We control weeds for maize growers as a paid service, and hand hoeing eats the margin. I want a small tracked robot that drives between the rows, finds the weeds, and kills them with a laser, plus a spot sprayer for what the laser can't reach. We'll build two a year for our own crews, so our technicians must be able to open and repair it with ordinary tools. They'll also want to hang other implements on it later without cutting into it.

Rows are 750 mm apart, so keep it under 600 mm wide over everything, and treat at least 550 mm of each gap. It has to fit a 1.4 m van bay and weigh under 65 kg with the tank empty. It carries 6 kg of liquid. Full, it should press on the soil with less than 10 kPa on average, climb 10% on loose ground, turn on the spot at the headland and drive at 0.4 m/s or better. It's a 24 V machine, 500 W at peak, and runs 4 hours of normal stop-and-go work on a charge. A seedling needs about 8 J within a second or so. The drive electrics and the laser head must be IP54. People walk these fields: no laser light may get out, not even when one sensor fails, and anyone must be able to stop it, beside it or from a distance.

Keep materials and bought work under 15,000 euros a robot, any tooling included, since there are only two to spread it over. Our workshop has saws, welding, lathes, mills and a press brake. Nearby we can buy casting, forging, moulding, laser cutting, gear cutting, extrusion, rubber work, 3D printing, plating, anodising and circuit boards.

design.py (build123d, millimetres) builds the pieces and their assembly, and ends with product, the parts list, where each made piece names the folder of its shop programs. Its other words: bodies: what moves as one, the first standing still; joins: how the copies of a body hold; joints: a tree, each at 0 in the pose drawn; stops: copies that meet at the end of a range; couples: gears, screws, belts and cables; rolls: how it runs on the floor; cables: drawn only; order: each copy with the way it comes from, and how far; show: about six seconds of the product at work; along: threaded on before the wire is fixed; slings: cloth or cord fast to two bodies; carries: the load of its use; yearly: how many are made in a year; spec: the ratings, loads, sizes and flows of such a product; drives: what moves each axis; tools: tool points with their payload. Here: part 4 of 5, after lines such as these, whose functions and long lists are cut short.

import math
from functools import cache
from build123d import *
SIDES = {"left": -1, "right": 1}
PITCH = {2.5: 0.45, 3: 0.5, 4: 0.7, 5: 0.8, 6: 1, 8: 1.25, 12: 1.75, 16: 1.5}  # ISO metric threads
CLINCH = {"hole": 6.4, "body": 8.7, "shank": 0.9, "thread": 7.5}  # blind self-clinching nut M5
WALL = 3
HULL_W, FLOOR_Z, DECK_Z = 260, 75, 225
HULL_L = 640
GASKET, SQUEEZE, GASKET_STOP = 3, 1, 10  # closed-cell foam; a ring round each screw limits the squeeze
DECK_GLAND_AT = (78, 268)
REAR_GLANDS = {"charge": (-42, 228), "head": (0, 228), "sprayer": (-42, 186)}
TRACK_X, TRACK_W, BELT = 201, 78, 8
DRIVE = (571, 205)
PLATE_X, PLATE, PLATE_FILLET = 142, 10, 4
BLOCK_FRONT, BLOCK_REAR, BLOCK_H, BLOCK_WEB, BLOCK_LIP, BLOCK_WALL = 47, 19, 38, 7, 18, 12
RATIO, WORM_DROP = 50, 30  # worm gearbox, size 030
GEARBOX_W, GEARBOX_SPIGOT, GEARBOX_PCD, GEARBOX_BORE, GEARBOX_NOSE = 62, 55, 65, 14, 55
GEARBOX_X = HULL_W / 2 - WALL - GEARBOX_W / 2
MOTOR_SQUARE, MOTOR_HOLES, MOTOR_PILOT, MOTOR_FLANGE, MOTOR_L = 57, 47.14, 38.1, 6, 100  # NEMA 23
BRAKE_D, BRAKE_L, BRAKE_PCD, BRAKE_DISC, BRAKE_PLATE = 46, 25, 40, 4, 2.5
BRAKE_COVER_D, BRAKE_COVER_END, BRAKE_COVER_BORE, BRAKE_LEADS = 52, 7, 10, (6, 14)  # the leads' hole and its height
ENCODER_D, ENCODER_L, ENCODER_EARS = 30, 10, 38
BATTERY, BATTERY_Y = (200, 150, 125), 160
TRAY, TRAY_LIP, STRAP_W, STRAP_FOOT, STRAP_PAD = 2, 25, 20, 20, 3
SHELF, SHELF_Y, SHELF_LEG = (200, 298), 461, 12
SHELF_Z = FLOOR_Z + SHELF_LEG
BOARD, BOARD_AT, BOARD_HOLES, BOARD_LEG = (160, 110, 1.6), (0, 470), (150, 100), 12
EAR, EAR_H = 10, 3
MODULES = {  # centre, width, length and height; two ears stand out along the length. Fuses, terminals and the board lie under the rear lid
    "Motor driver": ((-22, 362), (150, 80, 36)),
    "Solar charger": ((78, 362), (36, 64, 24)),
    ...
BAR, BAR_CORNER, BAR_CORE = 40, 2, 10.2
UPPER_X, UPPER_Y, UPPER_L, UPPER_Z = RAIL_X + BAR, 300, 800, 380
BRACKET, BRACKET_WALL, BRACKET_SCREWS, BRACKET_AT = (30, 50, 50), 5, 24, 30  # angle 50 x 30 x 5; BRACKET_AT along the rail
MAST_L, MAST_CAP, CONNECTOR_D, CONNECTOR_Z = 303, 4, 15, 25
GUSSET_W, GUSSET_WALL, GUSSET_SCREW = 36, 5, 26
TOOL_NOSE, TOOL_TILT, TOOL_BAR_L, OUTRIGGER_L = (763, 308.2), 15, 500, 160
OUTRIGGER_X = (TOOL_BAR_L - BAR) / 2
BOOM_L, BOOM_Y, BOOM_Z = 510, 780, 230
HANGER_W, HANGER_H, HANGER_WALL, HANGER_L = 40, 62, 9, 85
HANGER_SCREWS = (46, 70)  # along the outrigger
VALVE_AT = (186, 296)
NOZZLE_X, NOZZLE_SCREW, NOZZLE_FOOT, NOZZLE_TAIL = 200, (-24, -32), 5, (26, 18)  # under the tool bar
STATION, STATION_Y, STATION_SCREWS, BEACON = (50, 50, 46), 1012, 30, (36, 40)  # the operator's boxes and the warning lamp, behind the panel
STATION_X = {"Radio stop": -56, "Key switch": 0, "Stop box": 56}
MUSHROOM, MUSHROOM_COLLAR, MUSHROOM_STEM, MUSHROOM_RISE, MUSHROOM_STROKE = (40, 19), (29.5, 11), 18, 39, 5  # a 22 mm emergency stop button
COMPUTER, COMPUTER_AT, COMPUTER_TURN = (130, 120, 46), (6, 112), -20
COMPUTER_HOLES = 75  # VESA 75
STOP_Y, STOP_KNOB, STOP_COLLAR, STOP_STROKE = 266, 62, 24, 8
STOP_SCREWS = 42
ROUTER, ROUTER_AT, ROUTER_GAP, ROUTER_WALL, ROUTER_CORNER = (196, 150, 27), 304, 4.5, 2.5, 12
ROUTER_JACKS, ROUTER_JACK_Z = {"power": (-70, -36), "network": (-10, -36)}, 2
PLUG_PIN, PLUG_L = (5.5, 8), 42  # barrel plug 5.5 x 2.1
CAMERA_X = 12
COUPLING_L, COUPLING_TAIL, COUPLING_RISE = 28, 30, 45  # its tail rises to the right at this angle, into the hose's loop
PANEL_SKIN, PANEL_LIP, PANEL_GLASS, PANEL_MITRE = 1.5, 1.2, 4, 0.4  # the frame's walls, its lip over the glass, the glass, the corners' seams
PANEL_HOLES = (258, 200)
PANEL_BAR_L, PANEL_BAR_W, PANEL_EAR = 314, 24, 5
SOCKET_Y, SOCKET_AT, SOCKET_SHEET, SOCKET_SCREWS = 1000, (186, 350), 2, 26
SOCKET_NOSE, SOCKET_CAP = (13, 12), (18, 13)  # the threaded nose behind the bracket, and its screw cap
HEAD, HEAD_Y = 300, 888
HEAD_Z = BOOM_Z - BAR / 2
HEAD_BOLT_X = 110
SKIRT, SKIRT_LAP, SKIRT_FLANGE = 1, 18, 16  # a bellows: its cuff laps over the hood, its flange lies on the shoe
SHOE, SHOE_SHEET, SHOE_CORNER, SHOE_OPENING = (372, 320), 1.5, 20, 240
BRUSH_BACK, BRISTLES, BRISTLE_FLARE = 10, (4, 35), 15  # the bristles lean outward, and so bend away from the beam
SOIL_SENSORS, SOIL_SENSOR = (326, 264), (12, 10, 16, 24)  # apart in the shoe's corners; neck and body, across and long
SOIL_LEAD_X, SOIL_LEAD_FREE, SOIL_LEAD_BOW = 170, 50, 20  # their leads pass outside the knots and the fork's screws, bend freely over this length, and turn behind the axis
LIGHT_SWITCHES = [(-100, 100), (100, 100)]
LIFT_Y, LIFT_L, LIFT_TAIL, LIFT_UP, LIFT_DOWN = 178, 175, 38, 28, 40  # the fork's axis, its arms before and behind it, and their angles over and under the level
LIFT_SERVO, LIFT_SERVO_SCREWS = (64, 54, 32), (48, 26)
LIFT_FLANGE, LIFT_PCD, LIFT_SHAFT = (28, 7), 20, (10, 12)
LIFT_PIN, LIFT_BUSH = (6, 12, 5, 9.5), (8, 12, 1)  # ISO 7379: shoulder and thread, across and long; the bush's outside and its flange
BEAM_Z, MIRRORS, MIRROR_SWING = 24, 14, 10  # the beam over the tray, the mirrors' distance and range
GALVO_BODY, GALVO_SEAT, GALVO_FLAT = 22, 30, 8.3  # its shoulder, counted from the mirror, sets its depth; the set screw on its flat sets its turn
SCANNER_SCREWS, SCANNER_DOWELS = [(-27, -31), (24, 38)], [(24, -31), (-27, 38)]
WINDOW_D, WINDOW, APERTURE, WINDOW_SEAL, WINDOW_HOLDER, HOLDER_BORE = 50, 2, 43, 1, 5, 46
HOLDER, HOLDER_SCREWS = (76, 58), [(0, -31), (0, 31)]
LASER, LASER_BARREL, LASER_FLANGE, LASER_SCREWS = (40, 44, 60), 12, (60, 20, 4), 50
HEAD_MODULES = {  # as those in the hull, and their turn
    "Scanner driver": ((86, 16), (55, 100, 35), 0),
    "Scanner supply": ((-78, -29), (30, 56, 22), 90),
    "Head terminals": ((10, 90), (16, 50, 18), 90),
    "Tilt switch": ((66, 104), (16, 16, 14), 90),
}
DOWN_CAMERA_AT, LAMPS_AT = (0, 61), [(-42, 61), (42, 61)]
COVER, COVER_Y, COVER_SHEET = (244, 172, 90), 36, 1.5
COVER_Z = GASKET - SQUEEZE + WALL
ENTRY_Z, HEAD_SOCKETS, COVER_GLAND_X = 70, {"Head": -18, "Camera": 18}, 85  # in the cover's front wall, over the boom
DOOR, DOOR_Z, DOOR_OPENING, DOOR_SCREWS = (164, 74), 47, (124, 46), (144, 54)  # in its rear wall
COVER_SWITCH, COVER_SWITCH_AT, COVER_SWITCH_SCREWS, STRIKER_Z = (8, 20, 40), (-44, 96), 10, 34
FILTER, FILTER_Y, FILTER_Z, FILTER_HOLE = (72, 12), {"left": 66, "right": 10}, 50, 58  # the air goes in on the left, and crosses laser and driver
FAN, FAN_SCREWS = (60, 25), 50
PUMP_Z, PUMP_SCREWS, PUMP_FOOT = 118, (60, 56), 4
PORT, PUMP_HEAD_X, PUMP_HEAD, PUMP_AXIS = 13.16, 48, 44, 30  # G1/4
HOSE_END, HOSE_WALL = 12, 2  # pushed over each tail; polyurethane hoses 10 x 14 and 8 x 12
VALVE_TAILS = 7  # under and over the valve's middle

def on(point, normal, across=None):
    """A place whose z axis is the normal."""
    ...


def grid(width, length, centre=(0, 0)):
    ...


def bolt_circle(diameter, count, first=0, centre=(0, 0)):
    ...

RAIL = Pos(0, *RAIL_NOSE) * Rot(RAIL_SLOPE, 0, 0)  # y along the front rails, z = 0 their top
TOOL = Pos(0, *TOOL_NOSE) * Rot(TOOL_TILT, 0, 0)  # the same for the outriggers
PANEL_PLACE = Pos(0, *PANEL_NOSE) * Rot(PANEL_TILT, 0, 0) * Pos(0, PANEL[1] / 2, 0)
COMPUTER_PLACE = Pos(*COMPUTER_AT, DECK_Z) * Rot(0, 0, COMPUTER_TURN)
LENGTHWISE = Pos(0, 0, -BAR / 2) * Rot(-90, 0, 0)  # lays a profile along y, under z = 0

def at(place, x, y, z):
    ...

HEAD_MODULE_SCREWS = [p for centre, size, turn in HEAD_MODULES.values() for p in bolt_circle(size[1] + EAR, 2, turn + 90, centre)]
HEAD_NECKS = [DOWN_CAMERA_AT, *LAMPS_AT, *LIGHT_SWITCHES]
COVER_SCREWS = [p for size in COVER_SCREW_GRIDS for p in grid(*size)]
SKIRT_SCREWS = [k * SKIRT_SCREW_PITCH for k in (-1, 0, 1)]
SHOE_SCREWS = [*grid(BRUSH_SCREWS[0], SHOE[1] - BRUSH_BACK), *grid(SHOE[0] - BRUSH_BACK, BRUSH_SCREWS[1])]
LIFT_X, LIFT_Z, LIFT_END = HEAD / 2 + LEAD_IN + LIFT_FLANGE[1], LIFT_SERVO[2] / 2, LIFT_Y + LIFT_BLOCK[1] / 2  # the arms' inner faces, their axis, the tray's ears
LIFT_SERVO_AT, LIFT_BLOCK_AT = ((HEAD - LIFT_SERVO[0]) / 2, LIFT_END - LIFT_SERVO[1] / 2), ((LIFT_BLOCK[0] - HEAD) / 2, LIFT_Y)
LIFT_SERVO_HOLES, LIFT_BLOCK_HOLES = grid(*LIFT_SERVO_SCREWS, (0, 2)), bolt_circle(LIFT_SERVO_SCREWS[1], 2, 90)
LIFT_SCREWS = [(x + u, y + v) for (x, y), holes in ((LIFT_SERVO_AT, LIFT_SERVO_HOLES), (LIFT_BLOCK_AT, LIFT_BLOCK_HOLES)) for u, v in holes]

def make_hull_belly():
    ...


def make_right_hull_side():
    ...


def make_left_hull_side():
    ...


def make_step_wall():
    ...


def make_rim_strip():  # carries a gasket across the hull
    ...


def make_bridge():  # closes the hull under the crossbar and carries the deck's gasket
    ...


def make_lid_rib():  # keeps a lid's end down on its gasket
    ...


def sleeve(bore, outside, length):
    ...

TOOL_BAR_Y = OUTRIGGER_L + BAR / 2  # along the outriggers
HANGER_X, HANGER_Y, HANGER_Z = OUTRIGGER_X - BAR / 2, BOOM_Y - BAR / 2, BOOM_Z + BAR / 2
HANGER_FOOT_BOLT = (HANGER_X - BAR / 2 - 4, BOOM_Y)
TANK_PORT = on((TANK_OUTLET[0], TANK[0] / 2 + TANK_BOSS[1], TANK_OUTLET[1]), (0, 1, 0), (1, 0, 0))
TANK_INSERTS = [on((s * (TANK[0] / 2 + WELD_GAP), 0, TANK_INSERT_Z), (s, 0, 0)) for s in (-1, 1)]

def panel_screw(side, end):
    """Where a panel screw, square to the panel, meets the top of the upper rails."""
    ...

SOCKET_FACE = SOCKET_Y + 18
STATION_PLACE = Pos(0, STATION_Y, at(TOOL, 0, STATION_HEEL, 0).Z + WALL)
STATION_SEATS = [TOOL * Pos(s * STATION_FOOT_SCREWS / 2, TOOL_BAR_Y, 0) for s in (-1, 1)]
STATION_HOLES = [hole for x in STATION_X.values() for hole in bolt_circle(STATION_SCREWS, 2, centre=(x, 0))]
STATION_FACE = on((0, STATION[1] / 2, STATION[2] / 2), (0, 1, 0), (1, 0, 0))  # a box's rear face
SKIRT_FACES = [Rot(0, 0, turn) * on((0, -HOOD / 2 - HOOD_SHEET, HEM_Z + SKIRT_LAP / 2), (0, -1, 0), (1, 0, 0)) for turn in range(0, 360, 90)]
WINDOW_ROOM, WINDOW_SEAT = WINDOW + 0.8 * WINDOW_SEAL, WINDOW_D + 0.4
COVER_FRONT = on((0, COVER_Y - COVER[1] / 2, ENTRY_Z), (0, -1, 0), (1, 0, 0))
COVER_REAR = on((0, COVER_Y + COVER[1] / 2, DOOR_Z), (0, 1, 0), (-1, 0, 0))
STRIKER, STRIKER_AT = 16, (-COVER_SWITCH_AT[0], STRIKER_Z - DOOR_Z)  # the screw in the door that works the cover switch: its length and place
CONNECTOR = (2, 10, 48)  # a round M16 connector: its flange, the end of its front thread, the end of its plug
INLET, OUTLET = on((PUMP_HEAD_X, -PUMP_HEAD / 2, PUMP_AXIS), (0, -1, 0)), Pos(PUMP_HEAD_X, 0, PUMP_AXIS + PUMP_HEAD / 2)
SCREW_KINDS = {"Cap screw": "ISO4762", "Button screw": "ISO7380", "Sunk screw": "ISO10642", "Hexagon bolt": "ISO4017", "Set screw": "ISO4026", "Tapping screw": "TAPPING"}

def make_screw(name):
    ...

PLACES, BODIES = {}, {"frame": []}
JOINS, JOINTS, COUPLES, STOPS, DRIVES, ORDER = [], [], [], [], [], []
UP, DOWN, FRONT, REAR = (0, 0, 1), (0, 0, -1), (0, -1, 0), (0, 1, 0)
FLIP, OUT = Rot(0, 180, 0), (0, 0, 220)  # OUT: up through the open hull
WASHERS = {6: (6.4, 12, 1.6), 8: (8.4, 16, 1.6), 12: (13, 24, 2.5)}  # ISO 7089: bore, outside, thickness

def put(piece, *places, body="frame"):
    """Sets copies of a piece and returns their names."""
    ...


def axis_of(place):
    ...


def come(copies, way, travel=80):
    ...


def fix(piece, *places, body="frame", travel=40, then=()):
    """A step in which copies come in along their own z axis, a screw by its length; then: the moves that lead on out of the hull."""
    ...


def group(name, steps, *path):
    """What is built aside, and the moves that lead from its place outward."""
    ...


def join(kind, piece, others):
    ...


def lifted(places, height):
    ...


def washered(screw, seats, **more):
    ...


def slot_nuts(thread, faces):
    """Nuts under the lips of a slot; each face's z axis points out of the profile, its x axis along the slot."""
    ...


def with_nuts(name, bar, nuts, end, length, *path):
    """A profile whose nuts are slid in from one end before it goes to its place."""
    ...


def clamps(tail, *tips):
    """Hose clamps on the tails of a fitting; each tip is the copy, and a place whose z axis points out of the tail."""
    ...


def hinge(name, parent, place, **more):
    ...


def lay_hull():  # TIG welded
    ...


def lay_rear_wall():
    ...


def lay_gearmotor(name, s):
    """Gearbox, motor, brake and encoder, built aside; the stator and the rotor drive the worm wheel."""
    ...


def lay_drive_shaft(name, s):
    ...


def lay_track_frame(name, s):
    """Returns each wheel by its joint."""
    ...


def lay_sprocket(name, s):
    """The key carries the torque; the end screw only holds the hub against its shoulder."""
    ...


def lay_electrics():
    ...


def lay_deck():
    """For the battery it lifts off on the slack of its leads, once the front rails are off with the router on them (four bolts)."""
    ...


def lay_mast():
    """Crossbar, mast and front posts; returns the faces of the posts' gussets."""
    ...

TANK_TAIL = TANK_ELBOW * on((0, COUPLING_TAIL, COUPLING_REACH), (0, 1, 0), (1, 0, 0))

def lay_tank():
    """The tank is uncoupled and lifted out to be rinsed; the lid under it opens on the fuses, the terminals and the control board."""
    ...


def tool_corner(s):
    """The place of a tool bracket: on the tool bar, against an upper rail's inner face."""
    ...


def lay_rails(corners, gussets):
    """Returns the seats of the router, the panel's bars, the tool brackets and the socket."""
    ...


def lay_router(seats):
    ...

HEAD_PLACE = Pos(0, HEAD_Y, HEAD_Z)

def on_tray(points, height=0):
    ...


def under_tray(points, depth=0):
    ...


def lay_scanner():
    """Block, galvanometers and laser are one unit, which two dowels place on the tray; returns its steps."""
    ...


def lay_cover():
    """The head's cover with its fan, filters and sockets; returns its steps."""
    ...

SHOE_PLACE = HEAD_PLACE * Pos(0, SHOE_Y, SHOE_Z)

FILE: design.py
LIFT = HEAD_PLACE * on((0, LIFT_Y, LIFT_Z), (1, 0, 0), FRONT) * Rot(0, 0, -LIFT_UP)  # z along the fork's axis, x along its raised arms
BRISTLE_Z = SHOE_PLACE.position.Z - SHOE_SHEET - BRUSH_BACK - BRISTLES[1]
LANDING = LIFT_UP - math.degrees(math.asin(math.sin(math.radians(LIFT_UP)) - BRISTLE_Z / LIFT_L))  # the fork's turn that sets the shoe on level soil


def lay_shoe():
    """Shoe, sensors and brush, with the skirt bonded on; returns its steps."""
    under = SHOE_PLACE * Pos(0, 0, -SHOE_SHEET)
    shoe, skirt = put("Shoe", SHOE_PLACE, body="shoe"), put("Skirt", HEAD_PLACE)
    join("glue", shoe, skirt)
    return [{"put": shoe}, fix("Soil sensor", *[SHOE_PLACE * Pos(x, y) for x, y in grid(*SOIL_SENSORS)], body="shoe"),
            fix("Thin nut M12", *[under * Pos(x, y) * FLIP for x, y in grid(*SOIL_SENSORS)], body="shoe"),
            come(put("Brush back", under, body="shoe") + put("Bristles", under, body="shoe"), DOWN),
            fix("Button screw M4x8", *[SHOE_PLACE * Pos(x, y) for x, y in SHOE_SCREWS], body="shoe"), come(skirt, UP)]


def lay_lift():
    """A servo swings the fork that the shoe hangs from. Once the shoe has landed its cords go slack, so the soil never bears on the head; returns its steps."""
    right, left = LIFT * Pos(0, 0, LIFT_X), LIFT * Pos(0, 0, -LIFT_X - WALL)
    servo = put("Lift servo", *on_tray([LIFT_SERVO_AT])) + put("Lift flange", right, body="lift")
    bar, arms = put("Lift bar", left * Pos(-LIFT_TAIL, 0), body="lift"), put("Lift arm", left, right, body="lift")
    bush = fix("Lift bush", left * FLIP, body="lift")
    join("weld", bar, arms)
    join("press", arms, bush["put"])
    JOINTS.append(hinge("lift", "frame", LIFT, range=(0, LIFT_UP + LIFT_DOWN)))
    JOINTS.append(hinge("shoe", "lift", LIFT * Pos(LIFT_L, 0), slack=True))  # it swings on its bridles; they are drawn taut
    DRIVES.append({"joint": "lift", "by": servo, "rated": 3.5, "peak": 10, "speed": 150, "brake": False})
    return [come(servo, UP), fix("Button screw M4x10", *under_tray(LIFT_SCREWS[:4])),
            *group("fork", [{"put": bar}, come(arms[:1], (-1, 0, 0)), come(arms[1:], (1, 0, 0)), bush], (WALL + 1, 0, 0), (0, 0, 120)),
            fix("Button screw M3x8", *[right * Pos(x, y, WALL) for x, y in bolt_circle(LIFT_PCD, 4, 45)], body="lift"),
            fix("Lift block", *on_tray([LIFT_BLOCK_AT])), fix("Button screw M4x10", *under_tray(LIFT_SCREWS[4:])),
            fix("Shoulder screw", LIFT * Pos(0, 0, -HEAD / 2) * FLIP)]


def lay_head():
    """The treatment head, built aside; returns its steps. On the robot, the door opens on its terminals and its driver; unplugged, it comes off by two screws."""
    tray, hood = put("Tool tray", HEAD_PLACE), put("Hood", HEAD_PLACE, HEAD_PLACE * Rot(0, 0, 180))
    screws = [(x, y + COVER_Y) for x, y in COVER_SCREWS]
    nuts = fix("Clinch nut", *under_tray(screws))
    join("weld", tray, hood)
    join("weld", hood, hood[1:])
    join("press", tray, nuts["put"])
    rear = HEAD_PLACE * COVER_REAR
    door, door_screws = rear * Pos(0, 0, GASKET - SQUEEZE), [rear * Pos(x, y) for x, y in grid(*DOOR_SCREWS)]
    steps = [
        {"put": tray}, *[come([half], DOWN) for half in hood], nuts,
        *group("scanner", lay_scanner(), (0, 0, 80)), fix("Cap screw M4x12", *under_tray(SCANNER_SCREWS)),
        come(put("Window seal", *on_tray([(0, 0)], -WALL - WINDOW_SEAL)), DOWN, 150), come(put("Window", *on_tray([(0, 0)], -WALL - WINDOW_ROOM)), DOWN, 150),
        come(put("Window holder", *on_tray([(0, 0)], -WALL)), DOWN, 150), fix("Cap screw M4x16", *under_tray(HOLDER_SCREWS, WINDOW_HOLDER)),
        *[fix(name, HEAD_PLACE * Pos(*centre) * Rot(0, 0, turn)) for name, (centre, _, turn) in HEAD_MODULES.items()], fix("Button screw M3x6", *on_tray(HEAD_MODULE_SCREWS, EAR_H)),
        fix("Down camera", *under_tray([DOWN_CAMERA_AT])), fix("Work lamp", *under_tray(LAMPS_AT)), fix("Light switch", *under_tray(LIGHT_SWITCHES)),
        fix("Thin nut M16", *on_tray(HEAD_NECKS)),
        fix("Cover switch", *on_tray([COVER_SWITCH_AT])), fix("Button screw M3x8", *under_tray(bolt_circle(COVER_SWITCH_SCREWS, 2, 90, COVER_SWITCH_AT))),
        fix("Cover gasket", *on_tray([(0, COVER_Y)]), travel=100), fix("Gasket stop", *on_tray(screws)),
        *group("head cover", lay_cover(), (0, 0, 120)), fix("Button screw M5x12", *on_tray(screws, COVER_Z)),
        fix("Door gasket", rear), fix("Gasket stop", *door_screws),
        *group("door", [{"put": put("Cover door", door)}, fix(f"Button screw M5x{STRIKER}", door * Pos(*STRIKER_AT, WALL)), fix("Lock nut M5", door * Pos(*STRIKER_AT) * FLIP)], (0, 40, 0)),
        fix("Button screw M5x12", *lifted(door_screws, COVER_Z)), *lay_lift(), *group("shoe", lay_shoe(), (0, 0, -80))]
    for face in SKIRT_FACES:
        strip = HEAD_PLACE * face * Pos(0, 0, SKIRT)
        steps += [fix("Skirt strip", strip), fix("Tapping screw 2.9x9.5", *[strip * Pos(x, 0, TRAY) for x in SKIRT_SCREWS])]
    bridles = put("Bridle", *[Pos(at(LIFT, LIFT_L, 0, s * (LIFT_X + WALL / 2))) for s in SIDES.values()], body="shoe")
    join("tie", ["Shoe-1"], bridles)
    return [*steps, {"put": bridles, "in_place": "tied"}]


NOZZLES = [TOOL * Pos(s * NOZZLE_X, TOOL_BAR_Y - NOZZLE_SCREW[1], -BAR) for s in SIDES.values()]


def lay_station():
    """Returns its steps."""
    radio, key, stop = (STATION_PLACE * Pos(x, 0) for x in STATION_X.values())
    button = put("Stop box", stop) + put("Stop mushroom", stop * STATION_FACE, body="station stop")
    JOINTS.append({"name": "station stop", "type": "slide", "on": "frame", "moves": "station stop", "at": tuple((stop * STATION_FACE).position), "axis": REAR, "range": (-MUSHROOM_STROKE, 0), "holds_by": button})
    STOPS.extend({"joint": "station stop", "at": end, "between": button[::-1]} for end in (-MUSHROOM_STROKE, 0))
    return [{"put": put("Station bracket", Location())}, fix("Key switch", key), fix("Warning lamp", key * Pos(0, 0, STATION[2])), come(button, UP), fix("Radio stop", radio),
            fix("Button screw M4x8", *[STATION_PLACE * Pos(x, y, -WALL) * FLIP for x, y in STATION_HOLES])]


def lay_tool_frame(rail_seats):
    bar_seats = [TOOL * Pos(s * (UPPER_X - BAR / 2 - GUSSET_SCREW), TOOL_BAR_Y, 0) for s in (-1, 1)]
    nozzle_seats = [place * Pos(*NOZZLE_SCREW) * FLIP for place in NOZZLES]
    feet = [on((s * HANGER_FOOT_BOLT[0], BOOM_Y, HANGER_Z), UP, (1, 0, 0)) for s in (-1, 1)]
    head_seats = [on((s * HEAD_BOLT_X, BOOM_Y, HEAD_Z), DOWN, (1, 0, 0)) for s in (-1, 1)]
    steps = [{"put": put("Tool bar", TOOL * on((-TOOL_BAR_L / 2, TOOL_BAR_Y, -BAR / 2), (1, 0, 0), REAR))},
             come(slot_nuts(8, bar_seats) + slot_nuts(6, STATION_SEATS + nozzle_seats), (1, 0, 0), TOOL_BAR_L)]
    forward = axis_of(TOOL * on((0, 0, 0), FRONT))
    for name, s in SIDES.items():
        faces = [TOOL * on((s * HANGER_X, y, -BAR / 2), (-s, 0, 0), REAR) for y in HANGER_SCREWS]
        steps += [come(put("Outrigger", TOOL * Pos(s * OUTRIGGER_X, 0, 0) * LENGTHWISE), forward), come(slot_nuts(6, faces), forward, OUTRIGGER_L),
                  *washered("Cap screw M12x60", [TOOL * on((s * OUTRIGGER_X, OUTRIGGER_L + BAR, -BAR / 2), REAR)]),
                  come(put(f"{name.capitalize()} boom hanger", Location()), (-s, 0, 0)), *washered("Cap screw M6x20", lifted(faces, HANGER_WALL)),
                  come(put(f"{name.capitalize()} tool bracket", tool_corner(s)), UP)]
    valves = [Pos(s * VALVE_AT[0], HANGER_Y + HANGER_WALL, VALVE_AT[1]) for s in (-1, 1)]
    reach, drop = NOZZLE_TAIL
    steps += [
        fix("Button screw M8x16", *lifted(bar_seats, BRACKET_WALL)),
        *with_nuts("boom", put("Boom", on((-BOOM_L / 2, BOOM_Y, BOOM_Z), (1, 0, 0), REAR)), slot_nuts(6, feet) + slot_nuts(8, head_seats), (1, 0, 0), BOOM_L, (0, 0, -80)),
        *washered("Cap screw M6x20", lifted(feet, HANGER_WALL)),
        fix("Valve", *valves, travel=60), fix("Button screw M5x16", *[place * on((0, -HANGER_WALL, 0), FRONT) for place in valves]),
        come(put("Nozzle", *NOZZLES), DOWN), fix("Button screw M6x16", *lifted(nozzle_seats, NOZZLE_FOOT)),
        *clamps(8, *[(f"Valve-{k}", place * on((0, 40, z), REAR, (0, 0, z))) for k, place in enumerate(valves, 1) for z in (-VALVE_TAILS, VALVE_TAILS)],
                *[(f"Nozzle-{k}", place * on((0, -reach, -drop), FRONT, DOWN)) for k, place in enumerate(NOZZLES, 1)]),
        *group("treatment head", lay_head(), (0, 0, -13), (0, 340, 0)), *washered("Cap screw M8x16", lifted(head_seats, WALL)),
        *[fix(f"{name} plug", HEAD_PLACE * COVER_FRONT * Pos(x, 0)) for name, x in HEAD_SOCKETS.items()]]
    ORDER.extend([
        *group("tool frame", steps, (0, 400, 0)), *[fix("Button screw M8x16", *lifted(seats, BRACKET_WALL)) for seats in rail_seats],
        *group("station", lay_station(), (0, 0, 80)),
        *washered("Button screw M6x16", lifted(STATION_SEATS, WALL))])


def lay_panel(seats, socket_seat):
    steps = [{"put": [name for part in ("frame", "glass", "cells", "junction box") for name in put(f"Panel {part}", PANEL_PLACE)]}]
    join("glue", ["Panel glass-1"], ["Panel cells-1", "Panel junction box-1", "Panel frame-1"])  # laminated and bonded by the panel's maker
    below = Vector(axis_of(PANEL_PLACE)) * -40
    for s in (-1, 1):
        steps.append({"put": put("Lock nut M5", *[PANEL_PLACE * Pos(s * PANEL_HOLES[0] / 2, k * PANEL_HOLES[1] / 2, PANEL_SKIN) for k in (-1, 1)]), "path": [(-s * 20, 0, 0), tuple(below)]})
    for end, screw in (("front", "Sunk screw M5x14"), ("rear", "Sunk screw M5x30")):
        steps += [come(put(f"{end.capitalize()} panel bar", Location()), DOWN), fix(screw, *[panel_screw(s, end) for s in (-1, 1)])]
    socket = on((SOCKET_AT[0], SOCKET_FACE - SOCKET_SHEET, SOCKET_AT[1]), REAR, (1, 0, 0))
    ORDER.extend([
        *group("solar panel", steps, (0, 0, 80)), *washered("Button screw M6x16", lifted(seats, PANEL_EAR)),
        come(put("Socket bracket", Location()), (1, 0, 0)), fix("Button screw M6x12", *lifted(socket_seat, SOCKET_SHEET)),
        come(put("Charging socket", socket), FRONT, 30), fix("Button screw M3x6", *[socket * Pos(x, y, SOCKET_SHEET) for x, y in bolt_circle(SOCKET_SCREWS, 2, 90)]),
        fix("Socket cap", socket)])


def lay_robot():
    """Lays the robot out from the hull up; returns the sprockets that it rolls by."""
    lay_hull()
    lay_rear_wall()
    running = {}
    for name, s in SIDES.items():
        lay_gearmotor(name, s)
        lay_drive_shaft(name, s)
        running[name] = lay_track_frame(name, s), lay_sprocket(name, s)
    lay_electrics()
    lay_deck()
    corners, gussets = lay_mast()
    lay_tank()
    seats = lay_rails(corners, gussets)
    lay_router(seats["router"])
    lay_tool_frame(seats["tool"])
    lay_panel(seats["panel"], seats["socket"])
    for name, (wheels, sprocket) in running.items():
        track = put("Track", on((SIDES[name] * TRACK_X, 0, 0), (1, 0, 0), REAR))
        ORDER.append({"put": track, "in_place": "wound"})  # an endless band, worked over the wheels while the idler is back
        COUPLES.extend({"follows": joint, "drive": f"{name} drive", "between": wheel + sprocket, "belt": track[0]} for joint, wheel in wheels.items())
    return [[f"{name} drive", *sprocket] for name, (_, sprocket) in running.items()]


SPROCKETS = lay_robot()


# Cables and hoses

BLACK, RED, WHITE, HOSE = "black rubber", "red plastic", "white plastic", "dark grey rubber"
BEND = 3.3


def lead(d, finish, *corners, loose=(), body="frame"):
    """A cable that is laid from corner to corner, with bends of BEND diameters' radius, and may then hang loose through more points."""
    points = [Vector(corner) for corner in corners]
    legs = [b - a for a, b in zip(points, points[1:])]
    room = [leg.length * (0.95 if k in (0, len(legs) - 1) else 0.49) for k, leg in enumerate(legs)]
    through = [(points[0], legs[0])]
    for k, (corner, before, after) in enumerate(zip(points[1:], legs, legs[1:])):
        reach = min(BEND * d * math.tan(math.radians(before.get_angle(after)) / 2), room[k], room[k + 1])
        through += [(corner - before.normalized() * reach, before), (corner + after.normalized() * reach, after)]
    through.append((points[-1], legs[-1]))
    slack = [points[-1], *map(Vector, loose)]
    through += [(here, (here - before).normalized() + (after - here).normalized()) for before, here, after in zip(slack, slack[1:], slack[2:])]
    if loose:
        through.append((slack[-1], slack[-1] - slack[-2]))
    return {"d": d, "finish": finish, "through": [[body, [round(n, 1) for n in point], [round(n, 3) for n in way.normalized()]] for point, way in through]}


def onward(*runs):
    """One cable from its runs on several bodies; between them it hangs free."""
    return {**runs[0], "through": [point for run in runs for point in run["through"]]}


def terminal(module, dx, dy, rise):
    """The corners of a cable that rises from a terminal on a module."""
    (x, y), (_, _, height) = MODULES[module]
    return [(x + dx, y + dy, SHELF_Z + WALL + height + z) for z in (0, rise)]


BOARD_PLUGS = {  # on the control board: 24 V outputs along its rear edge, 5 V and the 24 V supply along its front edge
    "sprayer": (-54, 46), "left brake": (-35, 46), "right brake": (-20, 46), "contactor": (-3, 46), "head": (25, 46), "station": (52, 46),
    "left encoder": (-58, -48), "right encoder": (-40, -48), "driver": (-21, -48), "scanner": (-52, -38), "USB": (0, -44), "supply": (56, -46),
}


def plug(name, rise, dx=0):
    x, y = BOARD_PLUGS[name]
    return [(BOARD_AT[0] + x + dx, BOARD_AT[1] + y, SHELF_Z + BOARD_LEG + BOARD[2] + z) for z in (0, rise)]


def rear_gland(name, inside, outside, dx=0, dz=0):
    x, z = REAR_GLANDS[name]
    return [(x + dx, HULL_L - inside, z + dz), (x + dx, HULL_L + outside, z + dz)]


def deck_gland(i, j):
    """A lead comes from under the bridge, hangs in a loop that lets the deck be lifted by 150, and rises through its quarter of the gland."""
    x, y = DECK_GLAND_AT[0] + 3.5 * i, DECK_GLAND_AT[1] + 3.5 * j
    return [(x - 40 + 7 * j, 330, 178 + 2.5 * i + 5 * j), (x - 40 + 7 * j, 300, 119 + 4 * j), (x, y, 119 + 4 * j), (x, y, DECK_Z + 28)]


def stop_stud(s):
    """A battery lead leaves its stud of the stop switch in such a loop, and ends under the bridge."""
    return [(s * 14, STOP_Y + 10, DECK_Z - WALL - 70), (s * 14, STOP_Y + 10, 100), (s * 108, STOP_Y + 10, 100), (s * 108, 318, 136), (s * 8, 318, 136)]


def computer_socket(x, out):
    return [at(COMPUTER_PLACE, x, COMPUTER[1] / 2 - 2 + y, 18) for y in (0, out)]


def router_jack(name, *below):
    x, y = ROUTER_JACKS[name]
    return [at(RAIL, x, ROUTER_AT + y, ROUTER_JACK_Z - z) for z in below]


def in_head(*corners):
    return [(x, HEAD_Y + y, HEAD_Z + z) for x, y, z in corners]


def back(corners):
    return corners[::-1]


def head_terminal(k, rise):
    (x, y), (_, _, height), _ = HEAD_MODULES["Head terminals"]
    return [(x + 5 * (k % 10 - 4.5), y + (4 if k > 9 else -4), z) for z in (height, rise)]


def into_cover(k, dx, dz):
    """A lead comes over the boom, through the cover's gland, to its terminal."""
    x, z = COVER_GLAND_X + dx, ENTRY_Z + dz
    return [(x, -104, z), (x, -20, z), (x, 20, 80 + dz), *back(head_terminal(k, 80 + dz))]


def soil_lead(k, x, y):
    """A soil sensor's lead is tied up the front cord and back along the lift's arm. It crosses the arm's tip and the fork's axis on their centres,
    so it keeps its length; then it turns in a bow and runs beside the cover."""
    s, end = math.copysign(1, x), math.copysign(1, y)
    top, side, z = SOIL_SENSOR[3], s * (HEAD / 2 - 7), ENTRY_Z - 20 + 2 * end
    out, bow = s * (SOIL_LEAD_X + 1.5 * end), LIFT_Y + SOIL_LEAD_BOW
    tip, way = Vector(at(LIFT, LIFT_L, 0, out)), Vector(0, 1, 0).rotate(Axis.X, (LIFT_DOWN - LIFT_UP) / 2)  # as the arm lies at half its swing
    axis = Vector(at(LIFT, 0, 0, out))
    return onward(
        lead(2.5, BLACK, *[at(SHOE_PLACE, x, *spot) for spot in ((y, top), (y, top + 10), (2.5 * end - 90, top + 10))], tip - way * 12, tip, body="shoe"),
        lead(2.5, BLACK, *[at(LIFT, along, 2 * end, x) for along in (LIFT_L - SOIL_LEAD_FREE, SOIL_LEAD_FREE)], body="lift"),
        lead(2.5, BLACK, axis, axis + way * SOIL_LEAD_BOW, *in_head((out, bow, z + 14), (side, LIFT_Y - 30, z + 14), (side, 110, z), (side, -104 - 24 * (s < 0), z),
                                                                    *([(COVER_GLAND_X - 4, -128, z)] if s < 0 else []), *into_cover(k, 4 * s, 3 * end))))


def head_plug(name, out):
    return in_head(*[(HEAD_SOCKETS[name], COVER_Y - COVER[1] / 2 - CONNECTOR[2] - y, ENTRY_Z) for y in (out, 0)])


POST_Y, POST_Z = BATTERY_Y + BATTERY[1] / 2 - 10, FLOOR_Z + WALL + TRAY + BATTERY[2] + 4
MOTOR_Z, ENCODER_Y = DRIVE[1] - WORM_DROP, DRIVE[0] - GEARBOX_NOSE - MOTOR_L - BRAKE_L - BRAKE_COVER_END - ENCODER_L
PUMP_Y, NECK_Z, SOCKET_END = HULL_L + PUMP_AXIS, 14 - WALL, COVER_Y - COVER[1] / 2 + 14
VALVE_TAIL, STATION_Z = HANGER_Y + HANGER_WALL + 40, STATION_PLACE.position.Z + STATION[2] / 2

CABLES = [
    # 24 V: battery, fuses, stop switch, distribution, contactor, driver; the chargers' minus is linked from the fuse holder to the block
    lead(5, RED, (50, POST_Y, POST_Z), (50, 262, POST_Z), (40, 312, 198), (-26, 440, 198), *back(terminal("Fuse holder", -10, -18, 84))),
    lead(5, RED, *stop_stud(1), (8, 400, 158), (-14, 520, 158), *back(terminal("Fuse holder", 2, -18, 44))),
    lead(5, RED, *stop_stud(-1), (-8, 400, 170), *back(terminal("Distribution block", -8, -18, 46))),
    lead(5, BLACK, (-50, POST_Y, POST_Z), (-50, 262, POST_Z), (-40, 312, 191), (28, 460, 191), *back(terminal("Distribution block", 8, -18, 67))),
    lead(5, RED, *terminal("Distribution block", -8, 20, 28), *back(terminal("Contactor", -10, 20, 20))),
    lead(5, RED, *terminal("Contactor", -10, -18, 22), (56, 500, 138), (56, 430, 146), *back(terminal("Motor driver", 70, 10, 20))),
    lead(5, BLACK, *terminal("Distribution block", 8, -4, 36), (38, 530, 160), *back(terminal("Motor driver", 59, -6, 34))),
    lead(4, BLACK, *terminal("Distribution block", -8, 8, 16), *back(terminal("Converter", 20, 11, 20))),
    lead(4, BLACK, *terminal("Distribution block", 0, -11, 18), (34, 480, 142), *back(plug("supply", 41))),
    lead(4, BLACK, *terminal("Solar charger", -12, -4, 24), (20, 430, 138), (2, 540, 134), *back(terminal("Fuse holder", 11, -6, 20))),
    lead(4, BLACK, *terminal("Fuse holder", 8, 22, 46), *back(terminal("Distribution block", 8, 12, 36))),
    lead(4, BLACK, *plug("driver", 46), *back(terminal("Motor driver", 16, 30, 20))),
    lead(3, BLACK, *plug("contactor", 36), (46, 530, 136), (46, 536, 124), (46, 542, 124)),
    # solar panel, and the charging socket through its diode
    lead(6, BLACK, *terminal("Solar charger", -12, -24, 91), (-10, 430, 205), *rear_gland("charge", 110, 70, -4), (-174, 730, 350), (-172, 800, 402), (-170, 882, 412), (-115, 882, 409), (-60, 806, 418), (-30, 806, 418)),
    lead(5, RED, *terminal("Charging diode", 0, 18, 20), (-56, 522, 134), *back(terminal("Fuse holder", -10, 0, 30))),
    lead(5, BLACK, *terminal("Charging diode", 0, 8, 26), (-50, 490, 132), *back(terminal("Fuse holder", -4, 22, 38))),
    lead(6, BLACK, *terminal("Charging diode", 0, -18, 28), (-52, 470, 134), (-44, 540, 228), *rear_gland("charge", 36, 55, 4), (-20, 712, 300), (115, 745, 345), (150, 860, 346), (SOCKET_AT[0], 895, 372), (SOCKET_AT[0], 960, 372),
         (SOCKET_AT[0], 985, SOCKET_AT[1]), (SOCKET_AT[0], SOCKET_FACE - 20, SOCKET_AT[1])),
    # the station: its loop runs through stop button and radio stop to the key; the head's cable, whose cores part for two plugs of the board; its camera's
    lead(5, BLACK, *plug("station", 112), *rear_gland("head", 60, 75, 4, 3.5), (4, 740, STATION_Z), (0, STATION_Y - STATION[1] / 2, STATION_Z)),
    lead(3, BLACK, (0, STATION_Y - STATION[1] / 2, STATION_Z), (0, STATION_Y, STATION_Z), (0, STATION_Y, STATION_Z + STATION[2] / 2 - 14)),
    *[lead(4, BLACK, *[(x, STATION_Y - STATION[1] / 2 - y, STATION_Z) for x, y in ((0, 0), (0, 18), (end, 18), (end, 0))]) for end in STATION_X.values() if end],
    *[{**lead(8, BLACK, *plug(name, 127), *rear_gland("head", 80, 62, -3.5), *head_plug("Head", 34)), "d": d} for name, d in (("head", 8), ("scanner", 4))],
    lead(3.5, BLACK, *back(head_plug("Camera", 34)), *back(rear_gland("head", 80, 62, 4, -3.5)), (36, 420, 182), *deck_gland(-1, -1),
         loose=[(68, 258, 270), (52, 246, 262), (42, 236, 240), (28, 226, 231), (6, 222, 231), *back(computer_socket(-45, 18))]),
    # in the head: its cable to the terminals, and from there to each part
    lead(6, BLACK, *in_head((HEAD_SOCKETS["Head"], SOCKET_END, ENTRY_Z), (HEAD_SOCKETS["Head"], 50, ENTRY_Z), *back(head_terminal(4, ENTRY_Z)))),
    lead(3.5, BLACK, *in_head((HEAD_SOCKETS["Camera"], SOCKET_END, ENTRY_Z), (HEAD_SOCKETS["Camera"], 44, ENTRY_Z), (*DOWN_CAMERA_AT, 46), (*DOWN_CAMERA_AT, NECK_Z))),
    lead(2.5, BLACK, *in_head(*head_terminal(1, 38), (-64, 72, 38), (-64, MIRRORS + LASER[0] / 2, 30))),
    lead(2.5, BLACK, *in_head(*head_terminal(2, 60), (-90, -29, 60), (-90, -29, 22))),
    lead(2.5, BLACK, *in_head((-66, -29, 22), (-66, -29, 60), (69, -24, 60), (69, -24, 35))),
    lead(3, BLACK, *in_head(*head_terminal(8, 48), (76, 56, 48), (76, 56, 35))),
    lead(2, BLACK, *in_head((69, MIRRORS, 35), (69, MIRRORS, 76), (GALVO_BODY / 2, MIRRORS, 76))),
    lead(2, BLACK, *in_head((69, 0, 35), (69, 0, 50), (48, 0, 50), (48, 0, BEAM_Z + GALVO_BODY / 2))),
    lead(2, BLACK, *in_head(*head_terminal(10, 50), (*COVER_SWITCH_AT, 50), (*COVER_SWITCH_AT, COVER_SWITCH[2]))),
    lead(2, BLACK, *in_head(*head_terminal(19, 28), (66, 104, 28), (66, 104, 14))),
    lead(2.5, BLACK, *in_head(*head_terminal(11, 56), (-60, FILTER_Y["left"], 56), (COVER_SHEET + FAN[1] - COVER[0] / 2, FILTER_Y["left"], FILTER_Z))),
    *[lead(2.5, BLACK, *in_head(*head_terminal(k, 29), (x, y, 29), (x, y, NECK_Z))) for k, (x, y) in zip((0, 9), LAMPS_AT)],
    *[lead(3, BLACK, *in_head(*head_terminal(k, z), (x, y, z), (x, y, NECK_Z))) for k, z, (x, y) in zip((12, 18), (64, 38), LIGHT_SWITCHES)],
    # the guard: the lift's servo and the soil sensors
    lead(3.5, BLACK, *in_head(*[(HEAD / 2 - 12, LIFT_END - LIFT_SERVO[1] - y, LIFT_Z) for y in (0, 30)], (HEAD / 2 - 11, 70, 42), (HEAD / 2 - 11, -104, 42), *into_cover(7, 0, 0))),
    *[soil_lead(k, x, y) for k, (x, y) in enumerate(grid(*SOIL_SENSORS), 14)],
    # pump, and the hose from the tank, whose loop lets the coupling be drawn
    lead(4, BLACK, *plug("sprayer", 72), *rear_gland("sprayer", 90, 52, 0, -4), (-52, PUMP_Y + 22, 152), (-52, PUMP_Y + 10, PUMP_Z + 18.5)),
    lead(10 + 2 * HOSE_WALL, HOSE, TANK_TAIL.position, at(TANK_TAIL, 0, 0, (PUMP_HEAD_X - TANK_TAIL.position.X) / math.cos(math.radians(COUPLING_RISE))), (PUMP_HEAD_X, PUMP_Y, PUMP_Z + 80)),
    # on deck: 19 V to the computer, 12 V to the router, USB to the board, the network and the row camera
    lead(3.5, BLACK, *terminal("Converter", 18, -24, 44), (-36, 450, 164), *deck_gland(1, -1), loose=[(86, 254, 270), (94, 234, 262), (96, 215, 250), *back(computer_socket(50, 22))]),
    lead(3.5, BLACK, *terminal("Converter", 26, -24, 58), (-30, 450, 178), *deck_gland(1, 1),
         loose=[(78, 286, 272), (68, 310, 266), (46, 328, 258), (14, 328, 258), (-3, 316, 273), (-20, 310, 287), (-46, 296, 290), (-64, 274, 304), *router_jack("power", PLUG_L + 8, PLUG_L)]),
    lead(4, BLACK, *plug("USB", 82), *deck_gland(-1, 1),
         loose=[(66, 284, 272), (48, 300, 262), (16, 314, 248), (-30, 308, 246), (-62, 262, 241), (-92, 222, 240), (-110, 246, 266), (-88, 284, 298), (-49, 290, 318), (-18, 280, 306), (2, 246, 299), (36, 216, 288), (60, 204, 264),
                *back(computer_socket(30, 20))]),
    lead(5, WHITE, *router_jack("network", PLUG_L, PLUG_L + 4),
         loose=[(2, 270, 298), (20, 274, 287), (46, 265, 286), (85, 240, 281), (138, 202, 272), (152, 176, 265), (138, 152, 260), (108, 172, 272), (76, 218, 296), (48, 232, 310), (22, 226, 296),
                (16, 216, 264), *back(computer_socket(-20, 18))]),
    lead(3, BLACK, (CAMERA_X + 30, 342, 578), (CAMERA_X + 33, 343, 576),
         loose=[(53, 347, 560), (54, 348, 541), (47, 347, 503), (41, 346, 476), (26, 346, 438), (20, 353, 408), (20, 353, 335), (21, 340, 300), (32, 320, 282), (58, 294, 280), (88, 282, 276), (131, 282, 300), (153, 272, 298),
                (156, 255, 279), (146, 236, 263), (85, 212, 268), (52, 206, 258), *back(computer_socket(5, 18))]),
]
for (side, s), nozzle in zip(SIDES.items(), NOZZLES):
    CABLES += [
        # motor, brake and encoder
        lead(7, BLACK, *terminal("Motor driver", 21.5 + s * 27, 22, 46), (s * 27, 455, MOTOR_Z - 3), (s * (GEARBOX_X - MOTOR_SQUARE / 2), 455, MOTOR_Z - 3)),
        lead(3, BLACK, (s * GEARBOX_X, ENCODER_Y + 28, MOTOR_Z - BRAKE_D / 2), (s * GEARBOX_X, ENCODER_Y + 28, 138), *back(plug(f"{side} brake", 36))),
        lead(4, BLACK, (s * GEARBOX_X, ENCODER_Y, MOTOR_Z), (s * GEARBOX_X, ENCODER_Y - 20, MOTOR_Z), (s * 56, ENCODER_Y - 20, MOTOR_Z), *back(plug(f"{side} encoder", 52))),
        # valve: its lead, the hose from the pump and the hose to the nozzle
        lead(3.5, BLACK, *plug("sprayer", 86 + 3 * s, 4 + 2 * s), *rear_gland("sprayer", 90, 66, s * 3, 3), (s * 130, 716, 300), (s * 150, 782, 322), (s * (VALVE_AT[0] - 10), 782, 322)),
        lead(8 + 2 * HOSE_WALL, HOSE, (PUMP_HEAD_X + s * 24, PUMP_Y + 37, PUMP_Z), *[(s * VALVE_AT[0], y, z) for y, z in (
            (PUMP_Y + 37, PUMP_Z), (PUMP_Y + 37, HEAD_Z - 8), (856, HEAD_Z - 8), (856, VALVE_AT[1] - VALVE_TAILS), (VALVE_TAIL, VALVE_AT[1] - VALVE_TAILS))]),
        lead(8 + 2 * HOSE_WALL, HOSE, *[(s * VALVE_AT[0], y, VALVE_AT[1] + VALVE_TAILS) for y in (VALVE_TAIL, 850)], *[at(nozzle, 0, -NOZZLE_TAIL[0] - y, -NOZZLE_TAIL[1]) for y in (40, 0)]),
    ]


# What is made of what, and what is bought

SHEET, SOLID, SECTION = "aluminium 5052-H32", "aluminium 6061-T6", "aluminium 6063-T6"
MADE = {
    (SHEET, "aluminium"): ["Hull belly", "Left hull side", "Right hull side", "Step wall", "Rim strip", "Bridge", "Lid rib", "Front deck", "Rear lid", "Battery tray", "Battery strap", "Electronics plate",
                           "Tank cradle", "Socket bracket", "Station bracket", "Head cover", "Cover frame", "Cover door", "Skirt strip", "Lift arm"],
    (SHEET, "black anodised aluminium"): ["Tool tray", "Hood", "Shoe"],  # matt, to swallow stray light
    (SOLID, "aluminium"): ["Side plate", "Frame spacer", "Wheel hub", "Idler hub", "Hub sleeve", "Left idler block", "Right idler block", "Bearing housing", "Sprocket hub", "Brake cover",
                           "Scanner block", "Window holder", "Lift block", "Lift bar", "Wheel sleeve"],
    (SECTION, "aluminium"): ["Front rail", "Upper rail", "Front post", "Rear post", "Crossbar", "Mast", "Tool bar", "Outrigger", "Boom", "Rail bracket", "Left tool bracket", "Right tool bracket"],
    ("stainless steel 303", "stainless steel"): ["Drive sleeve"],
    ("steel C45", "zinc steel"): ["Drive shaft", "Wheel axle", "Idler axle"],
    ("PA6", "black plastic"): ["Wheel", "Sprocket ring", "Sprocket disc"],
    ("PA12", "black plastic"): ["Left boom hanger", "Right boom hanger"],
    ("PA12", "white plastic"): ["Router cover", "Router base", "Front panel bar", "Rear panel bar"],
    ("rubber EPDM", "black rubber"): ["Window seal"],
    ("foam", "black foam"): ["Deck gasket", "Lid gasket", "Cover gasket", "Door gasket", "Strap pad"],
    ("FR4", "green plastic"): ["Control board"],
}


def thread(d, start, way, length, male=False, pitch=None):
    return {"male": male, "d": d, "pitch": pitch or PITCH[d], "from": list(start), "to": list(Vector(start) + Vector(way) * length)}


def unit(name, material, finish, grams, *threads, **more):
    return {"bought": name, "material": material, "finish": finish, "grams": grams, **({"threads": list(threads)} if threads else {}), **more}


PLANNED = {f"{name.capitalize()} idler block": {"threads": [thread(8, (-BLOCK_FRONT, 0, -PLATE / 2), (1, 0, 0), BLOCK_WALL)]} for name in SIDES}
STEEL, ZINC, PLASTIC = "steel C45", "zinc steel", "black plastic"
GEARBOX = "worm gearbox size 030, 50:1, 13 N m at 3000 rpm and 18 N m at 900 rpm, hollow shaft 14, NEMA 23 flange, sealed for life"
MOTOR = "brushless motor NEMA 23, 24 V 180 W, 0.57 N m at 3000 rpm, Hall sensors, rear shaft 6"
BRAKE = "spring-applied brake 0.5 N m, 24 V, bore 6, 46 x 25"
ENCODER = "incremental encoder kit 5 V, 100 lines, bore 6"
STOP = "emergency battery switch 24 V 125 A, latching, pull to reset, with panel seal"
GALVO = "galvanometer servo motor 15 V, 22 x 40, neck 18"
SOLAR = "framed solar panel 10 W 18 V, 340 x 274 x 17"
SPRAY_TANK = "blow-moulded tank 6 l with vented screw cap"
COUPLING = "self-sealing quick coupling G1/4, bore 6, with elbow plug and hose tail 10, FKM seals"
SERVO = "brushless servo actuator 24 V 1 A, 3.5 N m rated and 10 peak, pulse input, flange output, IP67"
BRUSH = "strip brush bent to a closed frame, aluminium back with M4 inserts, two staggered rows of black flame-retardant bristles 35 long"
STATION_STOP = "emergency stop button 22 mm, 40 mm head, latching, twist release, 2 NC, 24 V 3 A, in a yellow IP65 box"
INLET_SOCKET = "sealed flange socket 13 with moulded lead and screw cap, 2 poles, 16 A, IP67"

STATION_THREADS = [thread(4, (x, y, 0), UP, 8) for x, y in bolt_circle(STATION_SCREWS, 2)]
G14 = {"d": PORT, "pitch": 1.337}
BOUGHT = {
    "Track": unit("rubber track 78 wide, 49 x 35 pitch, cord-reinforced, with drive lugs", "rubber NR", "#2b2926 rubber", 2150),
    "Gearbox case": unit(GEARBOX, "aluminium A380", "aluminium", 780,
                         *[thread(6, (s * GEARBOX_W / 2, y, z), (-s, 0, 0), 13) for s in (-1, 1) for y, z in bolt_circle(GEARBOX_PCD, 4, 45)],
                         *[thread(4, (x, -GEARBOX_NOSE, z - WORM_DROP), REAR, 10) for x, z in grid(MOTOR_HOLES, MOTOR_HOLES)]),
    "Worm wheel": unit(GEARBOX, "phosphor bronze", "bronze", 290),
    "Worm": unit(GEARBOX, "case-hardening steel 16MnCr5", "steel", 130),
    "Motor stator": unit(MOTOR, STEEL, "black paint", 900, *[thread(3, (x, y, -MOTOR_L), UP, 9) for x, y in bolt_circle(BRAKE_PCD, 3, 90)]),
    "Motor rotor": unit(MOTOR, STEEL, "steel", 350),
    "Brake body": unit(BRAKE, STEEL, ZINC, 148),
    "Brake plate": unit(BRAKE, STEEL, ZINC, 29),
    "Brake disc": unit(BRAKE, STEEL, "dark grey paint", 13),
    "Encoder body": unit(ENCODER, "PBT-GF30", PLASTIC, 12),
    "Encoder ring": unit(ENCODER, SOLID, "aluminium", 4),
    "Shaft seal": unit("rotary shaft seal 25 x 40 x 7, type AS, nbr", "rubber NBR", "black rubber", 11.8),
    "Axle circlip": unit("shaft circlip DIN 471 12 x 1, groove 11.5 x 1.1", "spring steel", "blackened steel", 0.5, flexible=True),
    "Shaft circlip": unit("shaft circlip DIN 471 20 x 1.2, groove 19 x 1.3", "spring steel", "blackened steel", 1.3, flexible=True),
    "Bore circlip": unit("bore circlip DIN 472 42 x 1.75, groove 44.5 x 1.85", "spring steel", "blackened steel", 5.4, flexible=True),
    "Gear key": unit("parallel key DIN6885 A 5 x 5 x 25, steel C45", STEEL, "steel", 4.7),
    "Hub key": unit("parallel key DIN6885 A 6 x 6 x 32, steel C45", STEEL, "steel", 8.7),
    "Battery": unit("LiFePO4 battery 25.6 V 25 Ah of 56 cells 26650, 3.6 Ah each, with 40 A protection board, thermistor and terminal covers", "ABS V0", "blue plastic", 6300),
    "Motor driver": unit("dual brushless motor driver 24 V, 2 x 20 A, adjustable current limit, PWM and direction inputs", SOLID, "black paint", 450),
    "Converter": unit("DC converter 24 V to 19 V 4 A and 12 V 2 A", SOLID, "aluminium", 190),
    "Solar charger": unit("step-up solar charger 18 V to 28.8 V, 1 A", SOLID, "aluminium", 80),
    "Charging diode": unit("ideal-diode module 40 V 20 A, potted", SOLID, "black paint", 30),
    "Contactor": unit("contactor 24 V coil, 50 A", "PA6-GF30 V0", PLASTIC, 180),
    "Fuse holder": unit("fuse box with minus bar: main fuse 30 A, charging fuses 15 A and 2 A", "PA6-GF30 V0", PLASTIC, 80),
    "Distribution block": unit("two-pole distribution block 60 A with blade fuses", "PA6-GF30 V0", "grey plastic", 90),
    "Key switch": unit("key switch off-on-start, 24 V 5 A, sprung back from start, in an IP65 box", "PC", "grey plastic", 130, thread(16, (0, 0, STATION[2]), DOWN, 16), *STATION_THREADS),
    "Stop box": unit(STATION_STOP, "PC", "yellow plastic", 95, *STATION_THREADS),
    "Stop mushroom": unit(STATION_STOP, "PA6", "#d8321e plastic", 14),
    "Radio stop": unit("radio emergency stop receiver 868 MHz for a hand transmitter, 24 V 1 W, force-guided contacts 3 A that open when the link fails, IP65", "PC", "grey plastic", 100, *STATION_THREADS),
    "Warning lamp": unit("flashing LED beacon with sounder 85 dB, M16, 24 V 1.5 W, amber, IP65", "PC", "orange plastic", 40, thread(16, (0, 0, 0), DOWN, 14, True)),
    "Vent plug": unit("membrane vent plug M16 x 1.5, IP67", "PA6", PLASTIC, 5, thread(16, (0, 0, 0), DOWN, 14, True)),
    "Stop switch": unit(STOP, "PA6-GF30 V0", PLASTIC, 330, *[thread(5, (x, y, 0), DOWN, 12) for x, y in bolt_circle(STOP_SCREWS, 2)]),
    "Stop plunger": unit(STOP, STEEL, ZINC, 40, thread(8, (0, 0, 40), DOWN, 10, True)),
    "Stop knob": unit("mushroom knob 62, M8", "PA6", "#d8321e plastic", 45, thread(8, (0, 0, 30), UP, 13)),
    "Cable gland": unit("divisible nylon cable gland M25 x 1.5 for leads with plugs, with a slit multi-hole insert, IP65", "PA6", PLASTIC, 16, thread(25, (0, 0, 0), DOWN, 10, True, 1.5)),
    "Gland nut": unit("gland lock nut M25 x 1.5, nylon", "PA6", PLASTIC, 3, thread(25, (0, 0, 0), UP, 6, pitch=1.5)),
    "Computer": unit("edge computer with graphics module, 19 V 25 W, VESA 75", SOLID, "#1e1f22 paint", 700, *[thread(4, (x, y, 0), UP, 8) for x, y in grid(COMPUTER_HOLES, COMPUTER_HOLES)]),
    "Router board": unit("radio router board with satellite receiver and inertial unit, 12 V 6 W", "FR4", "green plastic", 130),
    "Power plug": unit("moulded barrel plug 12 V 2 A, pin 5.5", "PVC", PLASTIC, 6),
    "Network plug": unit("RJ45 plug with boot", "PVC", "#b9bcb8 plastic", 5),
    "Row camera": unit("USB camera 720p with clip, 5 V", "ABS", "#23262e plastic", 75),
    "Mast cap": unit("end cap for profile 40 x 80", "PA6", "#dfe3ea plastic", 15),
    "Bolt connector": unit("bolt connector for profile, slot 8, M8", STEEL, ZINC, 42, thread(8, (-CONNECTOR_D / 2, 0, 0), (1, 0, 0), CONNECTOR_D)),
    "Gusset": unit("die-cast corner bracket 40 x 40, slot 8", "aluminium A380", "aluminium", 45),
    "Slot nut M6": unit("T-slot nut for profile, slot 8, M6, drop-in with ball, steel", STEEL, ZINC, 13.8, thread(6, (0, 0, 1.2), DOWN, 7.6)),
    "Slot nut M8": unit("T-slot nut for profile, slot 8, M8, drop-in with ball, steel", STEEL, ZINC, 12.6, thread(8, (0, 0, 1.2), DOWN, 7.6)),
    "Tank": unit(SPRAY_TANK, "HDPE", "#e9e4e2 plastic", 380, thread(start=TANK_PORT.position, way=FRONT, length=11, **G14),
                 *[thread(5, insert.position, axis_of(insert * FLIP), 10) for insert in TANK_INSERTS]),
    "Coupling socket": unit(COUPLING, "PP", PLASTIC, 12, thread(start=(0, 0, 0), way=DOWN, length=9, male=True, **G14)),
    "Coupling plug": unit(COUPLING, "PP", PLASTIC, 8),
    "Tank cap": unit(SPRAY_TANK, "PP", "#e0202a plastic", 110),
    "Cable tie": unit("cable tie 4.8 x 250, nylon, 220 N", "PA6", PLASTIC, 1.6, flexible=True),
    "Panel frame": unit(SOLAR, SECTION, "aluminium", 250),
    "Panel glass": unit(SOLAR, "glass", "#d5def0 paint", 780),
    "Panel cells": unit(SOLAR, "silicon", "#6478b4 paint", 45),
    "Panel junction box": unit(SOLAR, "PC", PLASTIC, 35),
    "Charging socket": unit(INLET_SOCKET, "PA6", "yellow plastic", 14, thread(SOCKET_NOSE[0], (0, 0, SOCKET_NOSE[1]), DOWN, SOCKET_NOSE[1] - SOCKET_SHEET, True, 1),
                            *[thread(3, (x, y, 0), DOWN, 5) for x, y in bolt_circle(SOCKET_SCREWS, 2, 90)]),
    "Socket cap": unit(INLET_SOCKET, "PA6", "yellow plastic", 3, thread(SOCKET_NOSE[0], (0, 0, SOCKET_SHEET), UP, SOCKET_NOSE[1] - SOCKET_SHEET + 1, pitch=1)),
    "Pump": unit("diaphragm pump 24 V 30 W, 2.6 l/min, with bypass valve set to 3 bar", "PP-GF30", PLASTIC, 600,
                 thread(start=INLET.position, way=REAR, length=11, **G14), thread(start=OUTLET.position, way=DOWN, length=11, **G14)),
    "Strainer": unit("suction strainer G1/4, 50 mesh, screws apart, hose tail 10", "PP", PLASTIC, 25, thread(start=(0, 0, 0), way=DOWN, length=9, male=True, **G14)),
    "Hose tee": unit("hose tee G1/4, two tails 8", "PP", PLASTIC, 8, thread(start=(0, 0, 0), way=DOWN, length=9, male=True, **G14)),
    "Valve": unit("solenoid valve 24 V 5 W, normally shut, hose tails 8, brass insert M5", "PP-GF30", PLASTIC, 110, thread(5, (0, 0, 0), REAR, 10)),
    "Nozzle": unit("flat-fan nozzle 40 degrees, 0.4 l/min at 3 bar, in its swivel holder", "acetal (POM)", PLASTIC, 30),
    **{f"Hose clamp {tail}": unit(f"ear clamp for a hose of {tail} bore, stainless", "stainless steel 304", "stainless steel", 2) for tail in (8, 10)},
    "Laser": unit("diode laser module 450 nm, 10 W optical, collimated, 24 V 40 W, with driver, fan and thermal cut-out", SOLID, "black paint", 240),
    "Galvanometer": unit(GALVO, STEEL, "steel", 70),
    "Galvanometer rotor": unit(GALVO, STEEL, "steel", 7),
    "Scan mirror": unit("scan mirror 10 x 20 x 1, coated for 450 nm", "silicon", "chrome", 0.4),
    "Scanner driver": unit("two-axis galvanometer driver 2 x 15 V 10 W, differential inputs 5 V", SOLID, "black paint", 150),
    "Scanner supply": unit("DC converter 24 V to 2 x 15 V, 15 W", SOLID, "aluminium", 60),
    "Head terminals": unit("spring terminal strip, 20 poles, 6 A", "PA6-GF30 V0", "grey plastic", 20),
    "Fan": unit("axial fan 60 x 25, 24 V 3 W, 55 m3/h", "PBT-GF30", PLASTIC, 65),
    "Air filter": unit("louvred air filter for a 60 fan, with mat, seal and M4 inserts, IP54", "ABS V0", PLASTIC, 30, *[thread(4, (x, y, 0), UP, FILTER[1] - 2) for x, y in grid(FAN_SCREWS, FAN_SCREWS)]),
    **{f"{name} socket": unit(f"keyed panel socket M16, {poles} poles, 3 A, IP67", "zinc", "chrome", 18, thread(16, (0, 0, 0), DOWN, 14, True),
                              thread(16, (0, 0, CONNECTOR[1]), DOWN, CONNECTOR[1] - CONNECTOR[0], True, 0.75)) for name, poles in zip(HEAD_SOCKETS, (19, 5))},
    **{f"{name} plug": unit(f"keyed cable plug M16, {poles} poles, 3 A, IP67", "PBT-GF30", PLASTIC, 20,
                            thread(16, (0, 0, CONNECTOR[0] + 2), UP, CONNECTOR[1] - CONNECTOR[0] - 2, pitch=0.75)) for name, poles in zip(HEAD_SOCKETS, (19, 5))},
    "Soil sensor": unit("photoelectric distance switch M12 with background suppression, closed from 5 to 40 mm, 24 V 0.2 A, with lead, IP67", "PBT-GF30", PLASTIC, 15,
                        thread(SOIL_SENSOR[0], (0, 0, 0), DOWN, SOIL_SENSOR[1], True, 1)),
    "Light switch": unit("photoelectric daylight switch M16, wide angle, with 590 nm band filter, closed in the dark, 24 V 0.2 A, with plug, IP67", "PBT-GF30", PLASTIC, 18, thread(16, (0, 0, 0), DOWN, 14, True)),
    "Skirt": unit("endless folded bellows 295 square, 26 to 230 long, with cuff and flange, of black laser-guard glass cloth, light-tight", "fabric", "black fabric", 210),
    "Brush back": unit(BRUSH, SECTION, "black anodised aluminium", 190, *[thread(4, (x, y, 0), DOWN, 8) for x, y in SHOE_SCREWS]),
    "Bristles": unit(BRUSH, "PA6 V0", PLASTIC, 110),
    "Bridle": unit("braided polyester cord 2 mm, 900 N, 450 long", "fabric", "white fabric", 2),
    "Lift servo": unit(SERVO, SOLID, "black paint", 260, *[thread(4, (x, y, 0), UP, 8) for x, y in LIFT_SERVO_HOLES]),
    "Lift flange": unit(SERVO, "stainless steel 303", "stainless steel", 32, *[thread(3, (x, y, 0), DOWN, LIFT_FLANGE[1]) for x, y in bolt_circle(LIFT_PCD, 4, 45)]),
    "Lift bush": unit("flanged plain bush 6 x 8 x 4, flange 12, plastic", "PA6", "dark grey plastic", 0.2),
    "Shoulder screw": unit("shoulder screw 6 x 12, M5, ISO 7379, stainless", "stainless steel 304", "stainless steel", 5.9, thread(LIFT_PIN[2], (0, 0, -2.4), DOWN, LIFT_PIN[3] - 2.4, True)),
    "Window": unit("protective window 50 x 2, coated for 450 nm", "glass", "clear", 10),
    "Down camera": unit("sealed USB camera M16, 5 V, IP67", SOLID, "black paint", 45, thread(16, (0, 0, 0), DOWN, 14, True)),
    "Work lamp": unit("LED spot lamp M16, 24 V 3 W, IP67", SOLID, "black paint", 35, thread(16, (0, 0, 0), DOWN, 14, True)),
    "Cover switch": unit("interlock switch 24 V 1 A, plunger with 3 mm overtravel", "PBT-GF30", PLASTIC, 10, *[thread(3, (x, y, 0), UP, 7) for x, y in bolt_circle(COVER_SWITCH_SCREWS, 2, 90)]),
    "Tilt switch": unit("damped tilt switch 24 V 0.5 A, opens beyond 15 degrees", "PBT-GF30", PLASTIC, 10),
    "Clinch nut": unit("blind self-clinching nut M5, closed end", STEEL, ZINC, 2, thread(5, (0, 0, -CLINCH["shank"]), UP, CLINCH["thread"])),
    "Gasket stop": unit("spacer ring 5.3 x 10 x 2, aluminium", SOLID, "aluminium", 0.3),
    "Sprocket washer": unit("heavy washer DIN 6340 M6, 17 x 3, hardened and tempered", STEEL, ZINC, 4.6),
    "Load washer": unit("load washer 8.4 x 30 x 4, hardened and tempered", STEEL, ZINC, 20),
    "Heavy washer": unit("heavy washer DIN 6340 M8, 23 x 4, hardened and tempered", STEEL, ZINC, 11),
}
STANDARD = {
    "Wheel bearing inner ring": "BEARING 6201", "Wheel bearing outer ring": "BEARING 6201", "Drive bearing inner ring": "BEARING 6004", "Drive bearing outer ring": "BEARING 6004",
    "Standoff M3": f"STANDOFF M3x{BOARD_LEG}", "Standoff M4": f"STANDOFF M4x{SHELF_LEG}", "Dowel": "ISO2338 4x10", "Nut M6": "ISO4032 M6", "Thin nut M8": "ISO4035 M8", "Thin nut M16": "ISO4035 M16x1.5",
    "Thin nut M12": "ISO4035 M12x1",
    **{f"Washer M{d}": f"ISO7089 M{d}" for d in WASHERS}, **{f"Lock nut M{d}": f"ISO7040 M{d}" for d in (5, 6, 8)},
    **{name: f"{SCREW_KINDS[kind]} {size}" for name in PLACES for kind, _, size in [name.rpartition(" ")] if kind in SCREW_KINDS},
}


def copies(piece, shape=None):
    """The copies of a piece in their places; a screw is built from its name."""
    shape = shape or make_screw(piece)
    return [place * shape for place in PLACES[piece]]


if __name__ == "__main__":
    assembly = Compound(children=[
        *copies("Hull belly", make_hull_belly()),  # Hull belly
        *copies("Left hull side", make_left_hull_side()),  # Left hull side
        *copies("Right hull side", make_right_hull_side()),  # Right hull side
        *copies("Step wall", make_step_wall()),  # Step wall
        *copies("Rim strip", make_rim_strip()),  # Rim strip
        *copies("Bridge", make_bridge()),  # Bridge
        *copies("Lid rib", make_lid_rib()),  # Lid rib
        *copies("Gasket stop", sleeve(5.3, GASKET_STOP, GASKET - SQUEEZE)),  # Gasket stop
